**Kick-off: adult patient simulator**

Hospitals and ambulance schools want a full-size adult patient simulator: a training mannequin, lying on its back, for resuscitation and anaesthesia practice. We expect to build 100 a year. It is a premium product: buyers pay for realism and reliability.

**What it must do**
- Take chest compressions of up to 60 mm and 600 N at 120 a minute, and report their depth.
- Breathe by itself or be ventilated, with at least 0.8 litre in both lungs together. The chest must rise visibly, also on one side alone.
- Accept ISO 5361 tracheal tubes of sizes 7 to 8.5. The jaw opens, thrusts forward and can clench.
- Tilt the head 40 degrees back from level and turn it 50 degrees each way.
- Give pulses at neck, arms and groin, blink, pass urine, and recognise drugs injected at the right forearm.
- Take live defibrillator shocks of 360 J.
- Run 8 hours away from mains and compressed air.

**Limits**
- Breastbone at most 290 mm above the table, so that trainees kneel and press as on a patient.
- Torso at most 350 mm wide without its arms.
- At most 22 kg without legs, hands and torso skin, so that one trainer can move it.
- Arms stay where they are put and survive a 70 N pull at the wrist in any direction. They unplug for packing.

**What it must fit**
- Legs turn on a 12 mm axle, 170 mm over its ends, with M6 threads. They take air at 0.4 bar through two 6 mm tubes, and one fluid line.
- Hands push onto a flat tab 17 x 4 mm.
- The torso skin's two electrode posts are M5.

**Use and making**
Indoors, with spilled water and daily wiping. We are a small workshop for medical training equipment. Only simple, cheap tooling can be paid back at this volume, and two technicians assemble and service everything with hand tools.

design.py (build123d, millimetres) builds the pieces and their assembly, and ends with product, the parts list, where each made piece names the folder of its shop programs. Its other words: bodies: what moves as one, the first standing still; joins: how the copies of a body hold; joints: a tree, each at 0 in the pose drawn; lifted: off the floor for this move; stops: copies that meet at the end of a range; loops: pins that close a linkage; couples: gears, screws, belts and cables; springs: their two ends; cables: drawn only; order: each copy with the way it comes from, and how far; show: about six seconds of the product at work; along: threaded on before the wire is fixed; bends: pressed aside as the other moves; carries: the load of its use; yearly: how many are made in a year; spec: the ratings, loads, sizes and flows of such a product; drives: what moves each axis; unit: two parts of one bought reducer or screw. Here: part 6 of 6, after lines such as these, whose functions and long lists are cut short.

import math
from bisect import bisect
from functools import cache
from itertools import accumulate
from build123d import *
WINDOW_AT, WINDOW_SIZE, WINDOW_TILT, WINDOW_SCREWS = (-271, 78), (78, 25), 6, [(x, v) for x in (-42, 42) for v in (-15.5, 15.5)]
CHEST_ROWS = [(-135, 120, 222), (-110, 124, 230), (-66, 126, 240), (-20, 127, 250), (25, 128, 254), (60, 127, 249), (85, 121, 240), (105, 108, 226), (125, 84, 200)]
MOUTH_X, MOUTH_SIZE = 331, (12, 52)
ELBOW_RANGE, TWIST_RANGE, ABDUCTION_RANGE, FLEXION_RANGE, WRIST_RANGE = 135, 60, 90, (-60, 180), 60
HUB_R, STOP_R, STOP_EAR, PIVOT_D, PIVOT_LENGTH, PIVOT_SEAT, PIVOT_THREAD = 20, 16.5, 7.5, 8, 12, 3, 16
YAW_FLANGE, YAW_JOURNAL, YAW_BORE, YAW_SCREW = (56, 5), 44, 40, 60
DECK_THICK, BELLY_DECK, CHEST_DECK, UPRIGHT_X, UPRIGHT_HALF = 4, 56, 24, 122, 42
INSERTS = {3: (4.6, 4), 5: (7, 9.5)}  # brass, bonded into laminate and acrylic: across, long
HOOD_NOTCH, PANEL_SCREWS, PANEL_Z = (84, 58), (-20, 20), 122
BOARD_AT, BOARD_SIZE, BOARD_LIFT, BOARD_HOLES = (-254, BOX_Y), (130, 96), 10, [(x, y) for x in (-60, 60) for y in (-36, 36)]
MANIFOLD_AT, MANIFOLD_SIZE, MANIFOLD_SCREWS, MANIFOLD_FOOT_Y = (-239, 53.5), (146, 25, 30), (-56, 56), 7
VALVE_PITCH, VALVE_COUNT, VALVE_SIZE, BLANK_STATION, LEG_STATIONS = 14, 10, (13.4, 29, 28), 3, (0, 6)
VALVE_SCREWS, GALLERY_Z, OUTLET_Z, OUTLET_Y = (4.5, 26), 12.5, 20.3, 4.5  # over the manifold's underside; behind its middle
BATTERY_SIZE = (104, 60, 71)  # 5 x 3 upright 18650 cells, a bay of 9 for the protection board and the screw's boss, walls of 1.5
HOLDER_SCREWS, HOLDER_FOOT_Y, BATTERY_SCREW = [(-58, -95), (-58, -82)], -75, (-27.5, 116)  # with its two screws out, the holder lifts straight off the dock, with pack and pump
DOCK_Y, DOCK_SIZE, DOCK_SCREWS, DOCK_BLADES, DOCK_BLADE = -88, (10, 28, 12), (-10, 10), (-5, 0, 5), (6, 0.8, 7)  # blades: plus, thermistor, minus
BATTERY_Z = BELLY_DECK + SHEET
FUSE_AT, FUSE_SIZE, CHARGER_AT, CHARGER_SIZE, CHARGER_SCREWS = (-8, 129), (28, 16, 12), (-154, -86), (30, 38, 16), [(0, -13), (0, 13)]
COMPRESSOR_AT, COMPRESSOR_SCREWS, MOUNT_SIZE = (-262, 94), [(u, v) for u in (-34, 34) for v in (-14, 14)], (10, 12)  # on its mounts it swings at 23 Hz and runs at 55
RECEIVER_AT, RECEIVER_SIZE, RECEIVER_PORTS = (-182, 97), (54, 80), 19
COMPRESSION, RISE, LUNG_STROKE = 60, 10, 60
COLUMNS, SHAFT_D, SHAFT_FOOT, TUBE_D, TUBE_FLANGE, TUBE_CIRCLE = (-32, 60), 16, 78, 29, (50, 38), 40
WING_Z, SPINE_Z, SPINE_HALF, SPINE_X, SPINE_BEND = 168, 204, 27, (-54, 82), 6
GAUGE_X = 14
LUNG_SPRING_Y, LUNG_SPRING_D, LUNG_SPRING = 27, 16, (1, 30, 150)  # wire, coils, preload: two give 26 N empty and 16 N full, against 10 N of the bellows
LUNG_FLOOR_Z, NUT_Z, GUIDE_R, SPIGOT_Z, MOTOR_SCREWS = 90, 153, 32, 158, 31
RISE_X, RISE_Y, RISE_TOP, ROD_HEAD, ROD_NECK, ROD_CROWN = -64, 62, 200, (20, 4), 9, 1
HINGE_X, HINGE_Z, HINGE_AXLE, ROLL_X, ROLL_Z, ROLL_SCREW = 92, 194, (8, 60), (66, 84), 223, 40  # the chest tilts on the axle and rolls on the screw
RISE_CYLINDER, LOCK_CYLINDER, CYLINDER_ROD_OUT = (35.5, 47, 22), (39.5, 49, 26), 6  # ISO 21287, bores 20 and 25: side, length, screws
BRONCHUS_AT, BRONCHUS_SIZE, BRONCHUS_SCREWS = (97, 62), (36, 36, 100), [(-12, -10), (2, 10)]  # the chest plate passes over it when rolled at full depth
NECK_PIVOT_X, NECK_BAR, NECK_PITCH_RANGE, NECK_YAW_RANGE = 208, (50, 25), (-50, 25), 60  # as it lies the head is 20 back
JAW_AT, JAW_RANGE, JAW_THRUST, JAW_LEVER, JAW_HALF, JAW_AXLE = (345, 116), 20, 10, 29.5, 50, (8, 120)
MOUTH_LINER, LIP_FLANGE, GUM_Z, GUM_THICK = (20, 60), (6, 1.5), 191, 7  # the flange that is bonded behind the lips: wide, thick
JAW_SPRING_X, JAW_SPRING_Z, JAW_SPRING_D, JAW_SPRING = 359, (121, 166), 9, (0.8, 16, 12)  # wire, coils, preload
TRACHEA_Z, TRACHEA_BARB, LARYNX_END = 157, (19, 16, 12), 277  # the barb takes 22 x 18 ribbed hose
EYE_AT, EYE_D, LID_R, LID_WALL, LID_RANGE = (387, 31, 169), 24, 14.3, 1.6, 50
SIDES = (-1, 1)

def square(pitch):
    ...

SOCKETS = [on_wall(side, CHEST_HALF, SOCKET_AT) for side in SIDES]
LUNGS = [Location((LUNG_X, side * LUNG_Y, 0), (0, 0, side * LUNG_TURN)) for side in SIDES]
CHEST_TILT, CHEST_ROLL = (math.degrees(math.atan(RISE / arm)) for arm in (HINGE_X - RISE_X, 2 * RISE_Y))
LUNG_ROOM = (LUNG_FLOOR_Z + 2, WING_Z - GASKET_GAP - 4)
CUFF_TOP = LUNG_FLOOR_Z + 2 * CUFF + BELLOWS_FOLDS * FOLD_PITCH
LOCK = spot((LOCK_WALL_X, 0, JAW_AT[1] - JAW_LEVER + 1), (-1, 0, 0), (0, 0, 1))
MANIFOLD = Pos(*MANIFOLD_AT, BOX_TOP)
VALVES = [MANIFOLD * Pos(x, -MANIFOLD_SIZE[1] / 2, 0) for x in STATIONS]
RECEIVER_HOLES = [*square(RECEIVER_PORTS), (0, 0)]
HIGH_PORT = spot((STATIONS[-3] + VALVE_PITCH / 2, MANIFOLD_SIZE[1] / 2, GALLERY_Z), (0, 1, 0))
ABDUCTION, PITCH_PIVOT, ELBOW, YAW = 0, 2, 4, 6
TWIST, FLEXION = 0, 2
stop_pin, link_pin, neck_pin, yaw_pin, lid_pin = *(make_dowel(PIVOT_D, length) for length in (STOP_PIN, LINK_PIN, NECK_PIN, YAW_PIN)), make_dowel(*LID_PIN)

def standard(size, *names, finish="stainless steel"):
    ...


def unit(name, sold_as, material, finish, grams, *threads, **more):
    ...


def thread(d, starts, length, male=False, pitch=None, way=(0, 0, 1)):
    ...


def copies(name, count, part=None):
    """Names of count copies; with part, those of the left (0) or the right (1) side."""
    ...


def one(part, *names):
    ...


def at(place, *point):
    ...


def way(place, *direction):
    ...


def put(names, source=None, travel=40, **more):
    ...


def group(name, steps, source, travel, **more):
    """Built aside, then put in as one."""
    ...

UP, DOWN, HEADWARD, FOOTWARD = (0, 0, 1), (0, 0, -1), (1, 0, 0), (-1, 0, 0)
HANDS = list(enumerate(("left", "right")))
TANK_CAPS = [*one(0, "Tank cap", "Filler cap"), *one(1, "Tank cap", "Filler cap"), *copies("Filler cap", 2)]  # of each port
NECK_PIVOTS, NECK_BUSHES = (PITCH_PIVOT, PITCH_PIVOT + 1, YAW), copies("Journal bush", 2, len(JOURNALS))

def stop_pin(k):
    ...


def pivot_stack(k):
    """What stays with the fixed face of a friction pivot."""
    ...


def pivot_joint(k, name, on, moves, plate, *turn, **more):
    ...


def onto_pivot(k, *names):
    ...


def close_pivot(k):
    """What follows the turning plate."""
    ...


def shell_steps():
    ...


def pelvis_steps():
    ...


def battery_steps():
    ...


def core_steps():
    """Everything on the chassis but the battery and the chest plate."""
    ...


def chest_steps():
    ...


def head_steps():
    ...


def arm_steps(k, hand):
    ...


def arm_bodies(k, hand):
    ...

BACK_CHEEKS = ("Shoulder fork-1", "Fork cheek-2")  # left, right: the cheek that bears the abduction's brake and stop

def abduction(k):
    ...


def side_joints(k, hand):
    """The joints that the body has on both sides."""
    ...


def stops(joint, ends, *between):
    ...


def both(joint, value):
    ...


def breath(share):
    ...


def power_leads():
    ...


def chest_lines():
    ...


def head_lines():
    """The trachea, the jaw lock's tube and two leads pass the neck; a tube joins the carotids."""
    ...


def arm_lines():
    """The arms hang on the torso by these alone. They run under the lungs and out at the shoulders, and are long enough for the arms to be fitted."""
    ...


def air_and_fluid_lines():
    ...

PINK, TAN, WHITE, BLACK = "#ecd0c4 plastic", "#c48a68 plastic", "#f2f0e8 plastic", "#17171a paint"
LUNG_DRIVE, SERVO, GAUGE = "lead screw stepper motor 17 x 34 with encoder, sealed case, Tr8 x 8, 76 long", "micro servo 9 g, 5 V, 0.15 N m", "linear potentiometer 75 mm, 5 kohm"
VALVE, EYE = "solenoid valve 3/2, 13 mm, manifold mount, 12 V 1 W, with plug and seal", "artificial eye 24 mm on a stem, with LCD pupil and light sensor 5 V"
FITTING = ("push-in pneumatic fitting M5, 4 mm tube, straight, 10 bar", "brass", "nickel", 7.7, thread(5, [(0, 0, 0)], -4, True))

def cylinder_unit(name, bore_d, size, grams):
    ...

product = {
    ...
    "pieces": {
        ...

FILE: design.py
        **standard("ISO7380 M3x8", "Display screw", "Port screw", "Dock screw", finish="blackened steel"), **standard("ISO7380 M3x4", "Pump screw"), **standard("ISO7380 M3x12", "Motor screw"), **standard("ISO7380 M4x6", "Foot screw", "Holder screw"),
        **standard("ISO7380 M4x8", "Shoulder plate screw", finish="blackened steel"),
        **standard("ISO7380 M4x8", "Tie screw", "Hood screw", "Manifold screw", "Battery screw", "Gauge rod screw", "Compressor screw", "Charger screw"),
        **standard("ISO7380 M4x10", "Post screw", "Carina screw", "Bronchial screw", "Tube screw", "Gauge screw"), **standard("ISO7380 M5x10", "Cylinder screw", "Receiver screw", "Flange screw"), **standard("ISO7380 M5x12", "Lock screw"),
        **standard("ISO7380 M8x16", "Shaft screw", "Stop screw"), **standard("ISO10642 M4x12", "Shell screw"), **standard("ISO4762 M3x35", "Valve screw", finish="blackened steel"),
        **standard("ISO4762 M3x20", "Wrist screw"), **standard("ISO7380 M5x12", "Beam screw"), **standard("ISO4026 M5x20", "Socket set screw"), **standard("ISO4026 M5x5", "Port blank"),
        **standard("ISO4032 M6", "Contact nut"), **standard("ISO7040 M6", "Pivot nut", "Roll nut"), **standard("ISO7089 M6", "Nut washer", "Contact washer"),
        **standard("TAPPING 2.2x6.5", "Servo screw"), **standard("TAPPING 2.9x9.5", "Tag screw", "Teeth screw"), **standard("TAPPING 2.9x13", "Face screw", "Ring screw"),
        **standard("TAPPING 2.9x16", "Upper arm screw", "Forearm screw"),
        **standard("TAPPING 3.9x13", "Clamp screw", "Skull screw", "Frame screw", "Upper bone screw", "Forearm bone screw"),
        **standard("ISO4762 M5x25", "Pelvic screw", finish="blackened steel"), **standard("ISO4026 M5x25", "Axle set screw"), **standard("ISO10642 M3x12", "Strip screw"),
        **standard("ISO2338 8x12", "Stop pin", "Twist stop pin", "Front stop pin", finish="blackened steel"), **standard("ISO2338 8x16", "Link pin", finish="blackened steel"),
        **standard("ISO2338 8x20", "Neck stop pin"), **standard("ISO2338 8x26", "Yaw stop pin"), **standard("DIN6799 5", "Rod clip"), **standard("ISO2338 8x120", "Jaw axle"),
        **standard("ISO2338 8x60", "Chest axle"), **standard("ISO2338 2x40", "Lid pin"), **standard("ORING 14x2.5", "Wrist O-ring", finish="black rubber"),
        **standard("JACK 5.5x2.1", "Charging socket", finish="nickel"),
        **unit("Stop washer", "large or penny washer ISO7093 M8, 24 x 2, zinc steel", "mild steel", "zinc steel", 6.2),
        **{name: unit(name, f"knurled brass threaded insert M{d}, {INSERTS[d][0]} x {INSERTS[d][1]}", "brass", "brass", grams, thread(d, [(0, 0, 0)], INSERTS[d][1]))[name]
           for name, d, grams in (("Strip insert", 3, 0.32), ("Collar insert", 3, 0.32), ("Tank insert", 5, 1.5))},
        **unit("Edge trim", "self-adhesive edge protection angle 5.5 x 3, 185 long", "PVC", "black plastic", 2.2),
        **unit("Harness tape", "harness tape 14 wide, five turns", "PVC", "black plastic", 0.7), **unit("Tube coupling", "straight push-in union for 4 mm tube", "PBT", "#2446b0 plastic", 1.6),
        **unit("Arm plug", "in-line plug and socket, four poles, 3 A, for 5 mm cable", "PA6", "black plastic", 2.5),
        **unit("Sensor plug", "in-line plug and socket, four poles, 1 A, for 3 mm cable", "PA6", "black plastic", 1.5),
        **unit("Pulse plug", "barbed blanking plug for 4 mm bore", "PA6", "white plastic", 0.13),
        **unit("Vent plug", "vent plug M5 with PTFE membrane", "brass", "nickel", 2, thread(5, [(0, 0, 0)], -6, True)),
        **{name: unit(name, "push-in pneumatic fitting M5, 6 mm tube, straight, 10 bar", "brass", "nickel", 10, thread(5, [(0, 0, 0)], -4, True))[name] for name in ("Leg fitting", "Air fitting")},
        **unit("Rise throttle", "push-in pneumatic fitting M5, 4 mm tube, with 0.25 mm orifice, 10 bar", *FITTING[1:]),
        **unit("Lock throttle", "push-in pneumatic fitting M5, 4 mm tube, with 0.5 mm orifice, 10 bar", *FITTING[1:]),
        **unit("Tank check valve", "push-in check valve M5, 4 mm tube, for water, flow from the thread, opens at 0.15 bar", *FITTING[1:]),
        **unit("Tank elbow", "push-in pneumatic fitting M5, 4 mm tube, miniature swivel elbow, 10 bar", "PBT", "#c4c8d0 plastic", 3, FITTING[4]),
        **unit("Tank filter", "in-line hydrophobic membrane filter for 4 mm tube", "PP", "white plastic", 0.6), **unit("Tube clip", "self-adhesive saddle clip for 4 mm tube", "PA6", "black plastic", 0.3),
        **unit("Filler plug", "hexagon screw plug M5 with seal", "brass", "nickel", 2, thread(5, [(0, 0, 0)], -6, True)),
        **unit("Inlet regulator", "preset in-line pressure regulator 3 bar, M5, 6 mm tube, inlet to 10 bar", "aluminium", BLACK, 14, FITTING[4]),
        **unit("Safety valve", "safety relief valve M5, opens at 3.5 bar", "brass", "brass", 7, FITTING[4]),
        **unit("Battery dock", "blade battery connector, three poles at 5 mm, 10 A, screw mount, with leads", "PBT", "black plastic", 6, thread(3, [(0, v, 0) for v in DOCK_SCREWS], 6)),
        **unit("Air receiver", "air reservoir 0.15 litre, five ports M5, 10 bar", "aluminium", BLACK, 105, thread(5, [(*p, RECEIVER_SIZE[1]) for p in RECEIVER_HOLES], -5), thread(5, [(0, 0, 0)], 8)),
        **unit("Regulator", "miniature pressure regulator M5, 6 mm tube, relieving, 0.1 to 0.7 bar", "PBT", "black plastic", 22, thread(5, [(0, 0, 0)], -4, True)),
        **unit("Compressor mount", "waisted rubber buffer mount 10 x 12 M4, stud and tapped hole, 2 N/mm", "zinc steel and rubber NR", "black rubber", 3,
               thread(4, [(0, 0, MOUNT_SIZE[1])], 6, True), thread(4, [(0, 0, 0)], 5)),
        **unit("Battery fuse", "in-line holder with mini blade fuse 7.5 A, 32 V", "PA6", "black plastic", 8),
        **unit("Charger", "potted lithium-ion charger 3S, 12.6 V 3 A from 15 to 24 V, with thermistor input and reverse protection", "aluminium", BLACK, 40, thread(4, [(*p, 0) for p in CHARGER_SCREWS], 6)),
        **{name: unit(name, "flanged composite bush 16 x 18 x 17, flange 24", "mild steel strip with sintered bronze and PTFE lining", "tin-plated steel", 8.3)[name] for name in ("Upper bush", "Lower bush")},
        **{name: unit(name, *FITTING)[name] for name in ("Outlet fitting", "Tank fitting", "Cylinder fitting")},
        **{name: unit(name, "miniature speaker 28 mm, 8 ohm 0.5 W", "zinc steel", "zinc steel", 5.5)[name] for name in ("Back speaker", "Voice speaker")},
        **{name: unit(name, "miniature speaker 20 mm, 8 ohm 0.5 W", "zinc steel", "black", 2.5)[name] for name in ("Chest speaker", "Cuff speaker")},
        **unit("Antenna", "bonded air coil 20 x 14 x 3, 735 uH, for 125 kHz", "copper", "copper", 3), **unit("Drug port", "female Luer lock with flange and barb", "PC", "clear", 0.5),
        **unit("Flow sensor", "liquid flow sensor 0.1 to 5 ml/s with pulse output, 5 V", "PC", "#c4c8d0 plastic", 3),
        **{name: unit(name, "disc spring 20 x 8.2 x 1, 1290 N", "spring steel 51CrV4", "blackened steel", 2.05)[name] for name in ("Disc spring", "Journal spring")},
        **unit("Journal bush", "wrapped composite bush 16 x 18 x 10", "mild steel strip with sintered bronze and PTFE lining", "tin-plated steel", 4),
        **{name: unit(name, "hose tie with curved low head, nylon strap 4.8 wide and 340 long", "PA6", "black plastic", 2.3, flexible=True)[name] for name in ("Floor tie", "Lid tie")},
        **unit("Relief valve", "umbrella relief valve 16 mm, opens at 0.1 bar", "silicone", "black rubber", 0.3),
        **unit("Rise sensor", "analog position sensor for a cylinder's slot, with clamp screw, 5 V", "PA6", "black plastic", 2),
        **unit("Wrist spring", "disc spring 8 x 3.2 x 0.5, 360 N", "spring steel 51CrV4", "blackened steel", 0.17),
        **{name: unit(name, f"shoulder screw 8 x {length}, M6, ISO 7379, 12.9", "alloy steel 12.9", "blackened steel", grams, thread(6, [(0, 0, -2.6)], -8.4, True))[name]
           for name, length, grams in (("Pivot screw", PIVOT_LENGTH, 11.9), ("Journal screw", PIVOT_LENGTH, 11.9), ("Roll screw", ROLL_SCREW, 23), ("Yaw screw", YAW_SCREW, 31))},
        **unit("Standoff", "brass board standoff M3 x 10, male and female", "brass", "brass", 2.2, thread(3, [(0, 0, 0)], -6, True), thread(3, [(0, 0, BOARD_LIFT)], -6)),
        **unit("Supply fitting", "push-in pneumatic fitting M10x1, 6 mm tube, straight, 10 bar", "brass", "nickel", 13, thread(10, [(0, 0, 0)], -6, True, 1)),
        **unit("Gallery plug", "screw plug DIN908 M10x1, steel, hexagon socket 5", "mild steel S235", "zinc steel", 7.3, thread(10, [(0, 0, 0)], -8, True, 1)),
        **unit("Air inlet", "panel air coupling with check valve, M10x1, 6 mm tube, 10 bar", "brass", "nickel", 9, thread(10, [(0, 0, 0)], -8, True, 1)),
        **unit("Main switch", "latching main switch, push button M12x1, 24 V 6 A, sealed to IP67", "stainless steel 304", "stainless steel", 7, thread(12, [(0, 0, 0)], -12, True, 1)),
        **unit("Display", "LCD module 16 x 2 with I2C backpack, 5 V 0.1 W", "glass", "#6f7470 plastic", 45, thread(3, [(*p, 0) for p in WINDOW_SCREWS], -6.6)),
        **unit("Valve", VALVE, "PBT", "black plastic", 36), **unit("Valve plug", VALVE, "PA6", "white plastic", 1), **unit("Valve seal", VALVE, "rubber NBR", "black rubber", 0.15),
        **unit("Battery", "lithium-ion battery pack 3S5P 11.1 V 17.5 Ah, in a hard case with blade socket, with protection and thermistor", "ABS", "black plastic", 810,
               thread(4, [(BATTERY_SCREW[0], -BATTERY_SIZE[1] / 2, BATTERY_SCREW[1] - BATTERY_Z)], 8, way=(0, 1, 0))),
        **unit("Computer", "cased single-board computer with Wi-Fi, 5 V 4 W", "aluminium", BLACK, 150, thread(3, [(u, 0, 0) for u in PANEL_SCREWS], 6)),
        **unit("Amplifier", "USB sound interface with 12-channel amplifier, 5 V 2 W", "aluminium", BLACK, 120, thread(3, [(u, 0, 0) for u in PANEL_SCREWS], 6)),
        **unit("Shock load", "pulse resistor 50 ohm 400 J 5 kV with isolated sensing coil and ECG input", "aluminium", "#b08a3a paint", 60),

        **unit("Compressor", "diaphragm air compressor 12 V 18 W, 2.5 l/min at 3 bar, with relief valve and pressure switch", "aluminium", "black paint", 380, thread(4, [(*p, 0) for p in COMPRESSOR_SCREWS], 7)),
        **unit("Fluid pump", "miniature diaphragm liquid pump 12 V 2 W", "PPS", "black plastic", 40),
        **unit("Seizure motor", "vibration gear motor with eccentric weight, 12 V 3 W", "zinc steel", "zinc steel", 85),
        **unit("Bronchial valve", "proportional flow valve 12 mm with pressure sensor, 12 V 2 W", "aluminium", BLACK, 290, thread(4, [(*p, 0) for p in BRONCHUS_SCREWS], 8)),
        **unit("Depth gauge", GAUGE, "aluminium", BLACK, 35, thread(4, [(0, 0, 0)], 8)), **unit("Gauge rod", GAUGE, "stainless steel", "stainless steel", 24, thread(4, [(0, 0, SPINE_Z - CHEST_DECK)], -8)),
        **cylinder_unit("Rise", 20, RISE_CYLINDER, 130), **cylinder_unit("Lock", 25, LOCK_CYLINDER, 165),
        **unit("Lung motor", LUNG_DRIVE, "laminated steel", "black paint", 228, thread(3, [(*p, 0) for p in square(MOTOR_SCREWS)], 4.5)),
        **unit("Lead screw", LUNG_DRIVE, "stainless steel 304", "rolled steel", 35), **unit("Lead nut", LUNG_DRIVE, "brass", "brass", 7.5),
        **unit("Lid servo", SERVO, "PA6-GF30", "black plastic", 8.3), **unit("Servo output", SERVO, "brass", "brass", 0.7),
        **unit("Gullet valve", "duckbill check valve for 12 mm bore, opens at 0.02 bar", "silicone", "white rubber", 0.7), **standard("MAGNET 4x3", "Jaw magnet", finish="nickel"),
        **unit("Jaw sensor", "potted tilt and magnetic field sensor, I2C, 5 V", "PA6", "black plastic", 1.2),
        **unit("Eyeball", EYE, "acrylic", "white plastic", 8), **unit("Iris", EYE, "acrylic", "#3a2a1c plastic", 0.2),
    },
    "bodies": {
        "frame": ["Back shell-1", "Chassis-1"],
        "carriage": ["Carriage-1", "Gauge rod-1", "Gauge rod screw-1", *copies("Motor screw", 8), *copies("Cylinder screw", 4), *copies("Lung gasket", 4), *copies("Lung spring", 4),
                     *(name for k in (0, 1) for name in one(k, "Chest spring", "Guide shaft", "Shaft screw", "Rebound ring", "Stop washer", "Stop screw", "Lung motor", "Lung lid", "Lid tie", "Guide rod", "Rod clip", "Bellows",
                                                            "Rise cylinder", "Rise sensor", "Cylinder fitting"))],
        **{f"{hand} lead nut": one(k, "Lead nut") for k, hand in HANDS},
        **{f"{hand} lung floor": one(k, "Lung floor", "Floor tie", "Relief valve") for k, hand in HANDS},
        **{f"{hand} lead screw": one(k, "Lead screw") for k, hand in HANDS},
        **{f"{hand} riser": one(k, "Rise rod", "Rod head") for k, hand in HANDS},
        "gimbal": ["Chest gimbal-1", "Chest axle-1"],
        "chest": ["Chest plate-1", "Chest frame-1", "Roll screw-1", "Roll nut-1", *copies("Chest speaker", 6), *copies("Shock contact", 2), *copies("Contact washer", 2), *copies("Contact nut", 2)],
        "neck": ["Neck bar-1", "Carina-1", *copies("Carina screw", 2), *NECK_BUSHES, *(name for k in NECK_PIVOTS for name in pivot_stack(k))],
        "head": [*one(0, "Head bracket", "Skull", "Throat", "Face plate", "Eye frame", "Head skin", "Airway", "Larynx", "Gullet valve", "Jaw sensor", "Voice speaker", "Teeth", "Jaw spring", "Lock cylinder"), "Cylinder fitting-3", "Pulse plug-4", *copies("Teeth screw", 2),
                 *copies("Skull screw", 4), *copies("Face screw", 4), *copies("Servo screw", 4), *copies("Frame screw", 3), *(name for k in (0, 1) for name in one(k, "Head cheek", "Lock screw", "Carotid pulse", "Lid servo", "Eyeball", "Iris", "Lid pin"))],
        "jaw axle": ["Jaw axle-1"], "jaw": ["Jaw-1", "Teeth-2", "Jaw magnet-1", *copies("Teeth screw", 2, 1)], "jaw lock": ["Lock rod-1"],
        **{f"{hand} eyelid": [f"{hand.capitalize()} eyelid-1"] for k, hand in HANDS},
        **{f"{hand} lid pinion": one(k, "Servo output", "Lid pinion") for k, hand in HANDS},
        **arm_bodies(*HANDS[0]), **arm_bodies(*HANDS[1]),
    },
    "joins": [
        *([name, "Back shell-1", "glue"] for name in (*copies("Back speaker", 4), *copies("Collar plate", 2), "Pelvic strip-1")), *([name, "Pelvic bracket-1", "glue"] for name in copies("Hip plate", 2)),
        *([name, "Chest frame-1", "glue"] for name in ["Chest plate-1", *copies("Chest speaker", 6)]), *([stop_pin(k), "Neck bar-1", "glue"] for k in NECK_PIVOTS),
        *([name, f"Shoulder link-{k + 1}", "glue"] for k in (0, 1) for name in (*copies("Link pin", 3, k), *one(k, "Front stop pin"))),
        *([name, housing, "press"] for k, housing in enumerate([*copies("Shoulder link", 2), "Neck bar-1"], FLEXION) for name in copies("Journal bush", 2, k)),
        *([*pair, "press"] for k in (0, 1) for pair in zip(copies("Journal bush", 2, TWIST + k), one(k, "Twist disc", "Shoulder fork"))),
        *([cap, f"Tank tube-{k // 2 + 1}", "glue"] for k, cap in enumerate(TANK_CAPS[:4])), *([cap, f"Tank insert-{k + 1}", "glue"] for k, cap in enumerate(TANK_CAPS)),
        *([name, f"{plate}-{k + 1}", "glue"] for k in (0, 1) for insert, count, plate in (("Strip insert", 6, "Inner strip"), ("Collar insert", 2, "Collar plate")) for name in copies(insert, count, k)),
        # all welds are TIG; the stop pins are welded from behind
        *([*one(k, *pair), "weld"] for k in (0, 1) for pair in (("Stop pin", "Forearm bone"), ("Twist stop pin", "Twist plate"), ("Twist spindle", "Twist plate"), ("Upper arm bone", "Twist plate"),
                                                                ("Fork cheek", "Shoulder fork"), ("Twist sleeve", "Shoulder fork"), ("Twist disc", "Twist sleeve"))),
        ["Yoke tube-1", "Yoke plate-1", "weld"], ["Battery fuse-1", "Hood-1", "glue"], ["Chest axle-1", "Chest gimbal-1", "glue"], ["Voice speaker-1", "Skull-1", "glue"], ["Throat-1", "Skull-1", "glue"], ["Airway-1", "Head skin-1", "glue"], ["Tube clip-1", "Hip plate-1", "glue"],
        *([name, "Right forearm front-1", "glue"] for name in one(0, "Antenna", "Drug port", "Flow sensor")), ["Cuff speaker-1", "Left upper arm front-1", "glue"],
        ["Airway-1", "Throat-1", "press"], ["Larynx-1", "Airway-1", "press"], ["Gullet valve-1", "Larynx-1", "press"], ["Jaw sensor-1", "Skull-1", "glue"], ["Jaw magnet-1", "Jaw-1", "glue"],
        *([f"Pulse plug-{k + 1}", tube, "glue"] for k, tube in enumerate([*copies("Radial pulse", 2), "Femoral pulse-2", "Carotid pulse-1"])),
        *([*one(k, a, b), how] for k in (0, 1) for a, b, how in (
            ("Shoulder socket", "Shoulder plate", "weld"), ("Shoulder pin", "Shoulder disc", "weld"), ("Wrist tab", "Wrist hub", "weld"), ("Upper bush", "Guide tube", "press"), ("Lower bush", "Guide tube", "press"),
            ("Lid tie", "Bellows", "tie"), ("Relief valve", "Lung floor", "snap"), ("Rise sensor", "Rise cylinder", "clamp"),
            ("Guide rod", "Lung lid", "glue"), ("Buffer", "Upper bush", "glue"), ("Lid pinion", "Servo output", "glue"), ("Lid pin", "Eyeball", "glue"))),
        *([f"{name}-{k + 1}", f"{other}-1", how] for k, hand in HANDS for name, other, how in (
            ("Head cheek", "Head bracket", "weld"), ("Shoulder plate", "Shoulder beam", "weld"), ("Shoulder socket", "Shoulder beam", "weld"), ("Tank tube", "Tank clamp", "clamp"), ("Edge trim", "Hood", "glue"), ("Lung pad", "Chassis", "glue"), ("Eyeball", "Eye frame", "glue"),
            ("Carotid pulse", "Throat", "glue"), ("Femoral pulse", "Pelvic bracket", "glue"), ("Brachial pulse", f"{hand.capitalize()} upper arm front", "glue"), ("Radial pulse", f"{hand.capitalize()} forearm front", "glue"))),
    ],
    "joints": [
        {"name": "compression", "type": "slide", "on": "frame", "moves": "carriage", "at": [GAUGE_X, 0, SPINE_Z], "axis": DOWN, "range": [0, COMPRESSION]},
        # "lifted": the head lies on the table; in use it is raised by hand to turn it, and tilts further back over a pillow under the shoulders
        pivot_joint(YAW, "neck yaw", "frame", "neck", "Neck spindle-1", (-NECK_YAW_RANGE, NECK_YAW_RANGE), -1, lifted=True),
        pivot_joint(PITCH_PIVOT + 1, "neck pitch", "neck", "head", "Head cheek-2", NECK_PITCH_RANGE, lifted=True),
        {"name": "jaw thrust", "type": "slide", "on": "head", "moves": "jaw axle", "at": [JAW_AT[0], 0, JAW_AT[1]], "axis": UP, "range": [0, JAW_THRUST]},
        {"name": "jaw", "type": "hinge", "on": "jaw axle", "moves": "jaw", "at": [JAW_AT[0], 0, JAW_AT[1]], "axis": [0, -1, 0], "range": [0, JAW_RANGE]},
        {"name": "jaw lock", "type": "slide", "on": "head", "moves": "jaw lock", "at": at(LOCK, 0, 0, LOCK_CYLINDER[1]), "axis": FOOTWARD, "range": [0, RISE]},
        *side_joints(*HANDS[0]), *side_joints(*HANDS[1]),
        {"name": "chest tilt", "type": "hinge", "on": "carriage", "moves": "gimbal", "at": [HINGE_X, 0, HINGE_Z], "axis": [0, 1, 0], "range": [0, CHEST_TILT]},
        {"name": "chest roll", "type": "hinge", "on": "gimbal", "moves": "chest", "at": [HINGE_X, 0, ROLL_Z], "axis": HEADWARD, "range": [-CHEST_ROLL, CHEST_ROLL]},
    ],
    "loops": [{"between": ["chest", f"{hand} riser"], "type": "slot", "at": [RISE_X, SIDES[k] * RISE_Y, RISE_TOP - ROD_HEAD[1] / 2], "axis": [0, 1, 0], "along": HEADWARD} for k, hand in HANDS],
    "stops": [
        *stops("compression", [0], "Rebound ring-1", "Lower bush-1"), *stops("compression", [COMPRESSION], "Carriage-1", "Buffer-1"),
        *stops("neck yaw", (-NECK_YAW_RANGE, NECK_YAW_RANGE), "Chassis-1", stop_pin(YAW)), *stops("neck pitch", NECK_PITCH_RANGE, "Head cheek-1", stop_pin(PITCH_PIVOT)),
        *stops("jaw thrust", [0], "Jaw axle-1", "Skull-1"), *stops("jaw thrust", [JAW_THRUST], "Jaw axle-1", "Face plate-1"), *stops("jaw", [0], "Jaw-1", "Skull-1"), *stops("jaw", [JAW_RANGE], "Jaw-1", "Lock rod-1"),
        *(stop for k, hand in HANDS for stop in (
            *stops(f"{hand} elbow", (0, ELBOW_RANGE), *one(k, "Upper arm bone", "Stop pin")), *stops(f"{hand} shoulder twist", (-TWIST_RANGE, TWIST_RANGE), *one(k, "Twist disc", "Twist stop pin")),
            *stops(f"{hand} shoulder abduction", abduction(k), BACK_CHEEKS[k], stop_pin(ABDUCTION + k)), *stops(f"{hand} shoulder flexion", FLEXION_RANGE, *one(k, "Shoulder disc"), copies("Link pin", 3, k)[2]),
            *stops(f"{hand} lung", [LUNG_STROKE], *one(k, "Lung floor", "Rod clip")), *stops(f"{hand} lung squeeze", (0, LUNG_STROKE), *one(k, "Lung floor", "Lead nut")),
            *stops(f"{hand} wrist roll", (-WRIST_RANGE, WRIST_RANGE), *one(k, "Wrist barrel", "Forearm back")), *stops(f"{hand} wrist bend", (-WRIST_RANGE, WRIST_RANGE), *one(k, "Wrist tab", "Wrist barrel")))),
    ],
    "couples": [*({"follows": f"{hand} lead screw", "drive": f"{hand} lung", "ratio": 360 / 8, "between": one(k, "Lead screw", "Lead nut"), "unit": True} for k, hand in HANDS),
                *({"follows": f"{hand} lid pinion", "drive": f"{hand} eyelid", "ratio": -1, "between": [f"Lid pinion-{k + 1}", f"{hand.capitalize()} eyelid-1"]} for k, hand in HANDS)],
    "drives": [*({"joint": f"{hand} lung", "by": one(k, "Lung motor", "Lead screw"), "rated": 60, "peak": 110, "speed": 80} for k, hand in HANDS),
               *({"joint": f"{hand} chest rise", "by": one(k, "Rise cylinder", "Rise rod"), "rated": 75, "peak": 85, "speed": 40} for k, hand in HANDS),
               *({"joint": f"{hand} eyelid", "by": one(k, "Lid servo", "Servo output"), "rated": 0.05, "peak": 0.13, "speed": 400} for k, hand in HANDS),
               {"joint": "jaw lock", "by": one(0, "Lock cylinder", "Lock rod"), "rated": 125, "peak": 135, "speed": 40}],
    "springs": [*({"copy": f"Chest spring-{k + 1}", "from": ["frame", [x, 0, CHEST_DECK + TUBE_FLANGE[1]]], "to": ["carriage", [x, 0, SPINE_Z]]} for k, x in enumerate(COLUMNS)),
                *({"copy": f"Bellows-{k + 1}", "from": ["carriage", at(LUNGS[k], 0, 0, CUFF_TOP)], "to": [f"{hand} lung floor", at(LUNGS[k], 0, 0, LUNG_FLOOR_Z)]} for k, hand in HANDS),
                *({"copy": f"Lung spring-{2 * k + n + 1}", "from": ["carriage", at(LUNGS[k], 0, side * LUNG_SPRING_Y, LUNG_ROOM[1])], "to": [f"{hand} lung floor", at(LUNGS[k], 0, side * LUNG_SPRING_Y, LUNG_ROOM[0])]}
                  for k, hand in HANDS for n, side in enumerate(SIDES)),
                {"copy": "Jaw spring-1", "from": ["jaw", [JAW_SPRING_X, 0, JAW_SPRING_Z[0]]], "to": ["head", [JAW_SPRING_X, 0, JAW_SPRING_Z[1]]]}],
    # the lower teeth clamp the airway's silicone wall to the jaw, which takes it along and stretches it; it is drawn at rest
    "bends": [["Head skin-1", "Jaw-1"], ["Head skin-1", "Teeth-2"], ["Airway-1", "Jaw-1"], ["Airway-1", "Teeth-2"]],
    # Rails: 11.1 V from the battery through its dock, a 7.5 A fuse, the main switch and a 5 A fuse; two of 5 V 2 A, each from a converter on the control board. The main switch cuts all drives, and the valves vent.
    # The charging socket reaches the battery only through the charger.
    # 12 V: lung motors (A4988 each, 0.8 A), compressor (1.5 A), and by a pulsed MOSFET and diode each: ten valves (0.1 A), bronchial valves, fluid pump (0.2 A), seizure motors (0.25 A).
    # 5 V for the lid servos alone (pulses), which start together with 1.3 A.
    # 5 V, 1.5 A in all: controller, computer and its sound interface (all speakers), display, eyes, jaw sensor, cuff sensor, ECG source and legs (I2C), lung encoders (pulses),
    # depth gauge, rise sensors, pressure sensors and shock coil (analog), tag board with antenna and flow sensor.
    # The shock load takes a defibrillator's pulse from the two contacts and gives them the ECG; only its isolated side is plugged into the board, where its coil is a source.
    # Air: compressor, or inlet through its regulator, to the receiver: 3 bar, with a safety valve at 3.5.
    # Outlets in a row, at 0.4 bar: a leg, femorals, right arm, the near tank, left brachial with carotids, left radial, a leg; at 3 bar, all throttled: jaw lock, the two chest risers.
    # A riser's valve is pulsed through its throttle, so that its sensor follows the encoder of its lung. Pulses take 0.6 and risers 0.5 of the compressor's 2.5 litres a minute.
    "cables": [*power_leads(), *chest_lines(), *head_lines(), *arm_lines(), *air_and_fluid_lines()],
    "carries": [{"on": ["Chest plate-1"], "newtons": 600}],
    "order": [*core_steps(), *group("back", shell_steps(), DOWN, 160), put(copies("Shell screw", 6), DOWN, 20), *(put(copies("Shoulder plate screw", 2, k), way(SOCKETS[k], 0, 0, 1), 20) for k in (0, 1)), *pelvis_steps(),
              {"group": "chest", "steps": chest_steps()}, put("@chest", path=[[-11.5, 0, 0], [0, 0, 80]]), put("Roll screw", HEADWARD, 55),
              *(step for k in (0, 1) for step in onto_pivot(PITCH_PIVOT + k, *one(PITCH_PIVOT + k, "Inner friction washer"))), *group("head", head_steps(), HEADWARD, 60),
              *close_pivot(PITCH_PIVOT), *close_pivot(PITCH_PIVOT + 1),
              put("Head skin", in_place="opened"),  # "opened": skin, airway, bellows and O-rings are closed rubber, and are stretched or folded into place
              *(step for k, hand in HANDS for step in group(f"{hand} arm", arm_steps(k, hand), (0, SIDES[k], 0), 150)),
              put([*copies("Tube coupling", 4), *copies("Arm plug", 2), "Sensor plug"], UP), put(copies("Harness tape", 2), in_place="wound"), *battery_steps()],
    "show": [*({"move": {"compression": depth}, "seconds": 0.28} for depth in (55, 0) * 2),
             {"move": {"jaw thrust": 6, "jaw": 16}, "seconds": 0.5}, {"move": breath(1), "seconds": 0.9}, {"move": both("chest rise", 0), "seconds": 0.15},
             {"move": {"compression": 55, **both("lung squeeze", 54)}, "seconds": 0.28}, {"move": {"compression": 0, **both("lung squeeze", 0), **breath(0)}, "seconds": 0.75},
             {"move": {"jaw thrust": 0, "jaw": 0, **both("eyelid", LID_RANGE), "neck pitch": -18}, "seconds": 0.8},
             {"move": {**breath(0.7), "neck yaw": 40, **both("elbow", 80), **both("wrist roll", 45), **both("wrist bend", 40), **both("shoulder twist", 40), **both("shoulder abduction", 40), **both("shoulder flexion", 90)}, "seconds": 1.1},
             {"move": {**breath(0), "neck yaw": 0, "neck pitch": 0, **both("eyelid", 0), **both("elbow", 0), **both("wrist roll", 0), **both("wrist bend", 0), **both("shoulder twist", 0), **both("shoulder abduction", 0), **both("shoulder flexion", 0)}, "seconds": 1.1}],
    # The watts are those of a resting patient: computer and sound 7, compressor 8, lung motors 4, valves 2, the rest 1; the battery holds 194 Wh.
    "spec": {"grams": 18000, "volts": 12, "watts": 22, "run_hours": 8, "loads": [{"on": "Chest plate-1", "newtons": 600, "way": DOWN, "at": [GAUGE_X, 0, CHEST_ROWS[4][2]]}, {"in": "Manifold-1", "bar": 3}],
             "mates": [["Shock contact-1", "M5"], ["Shock contact-2", "M5"], ["Hip axle-1", "M6"]],
             "flows": [{"of": "air", "bar": 3, "in": at(MANIFOLD * HIGH_PORT, 0, 0, -6), "out": at(VALVES[-1], 0, 1, GALLERY_Z), "bore": 2},
                       {"of": "air", "bar": 0.4, "in": at(MANIFOLD, 8 - MANIFOLD_SIZE[0] / 2, 0, GALLERY_Z), "out": at(VALVES[LEG_STATIONS[1]], 0, 1, GALLERY_Z), "bore": 2},
                       {"of": "air", "bar": 0.05, "in": [MOUTH_X, 0, GUM_Z - 4], "out": [LARYNX_END - 10, 0, TRACHEA_Z], "bore": 7}]},
}
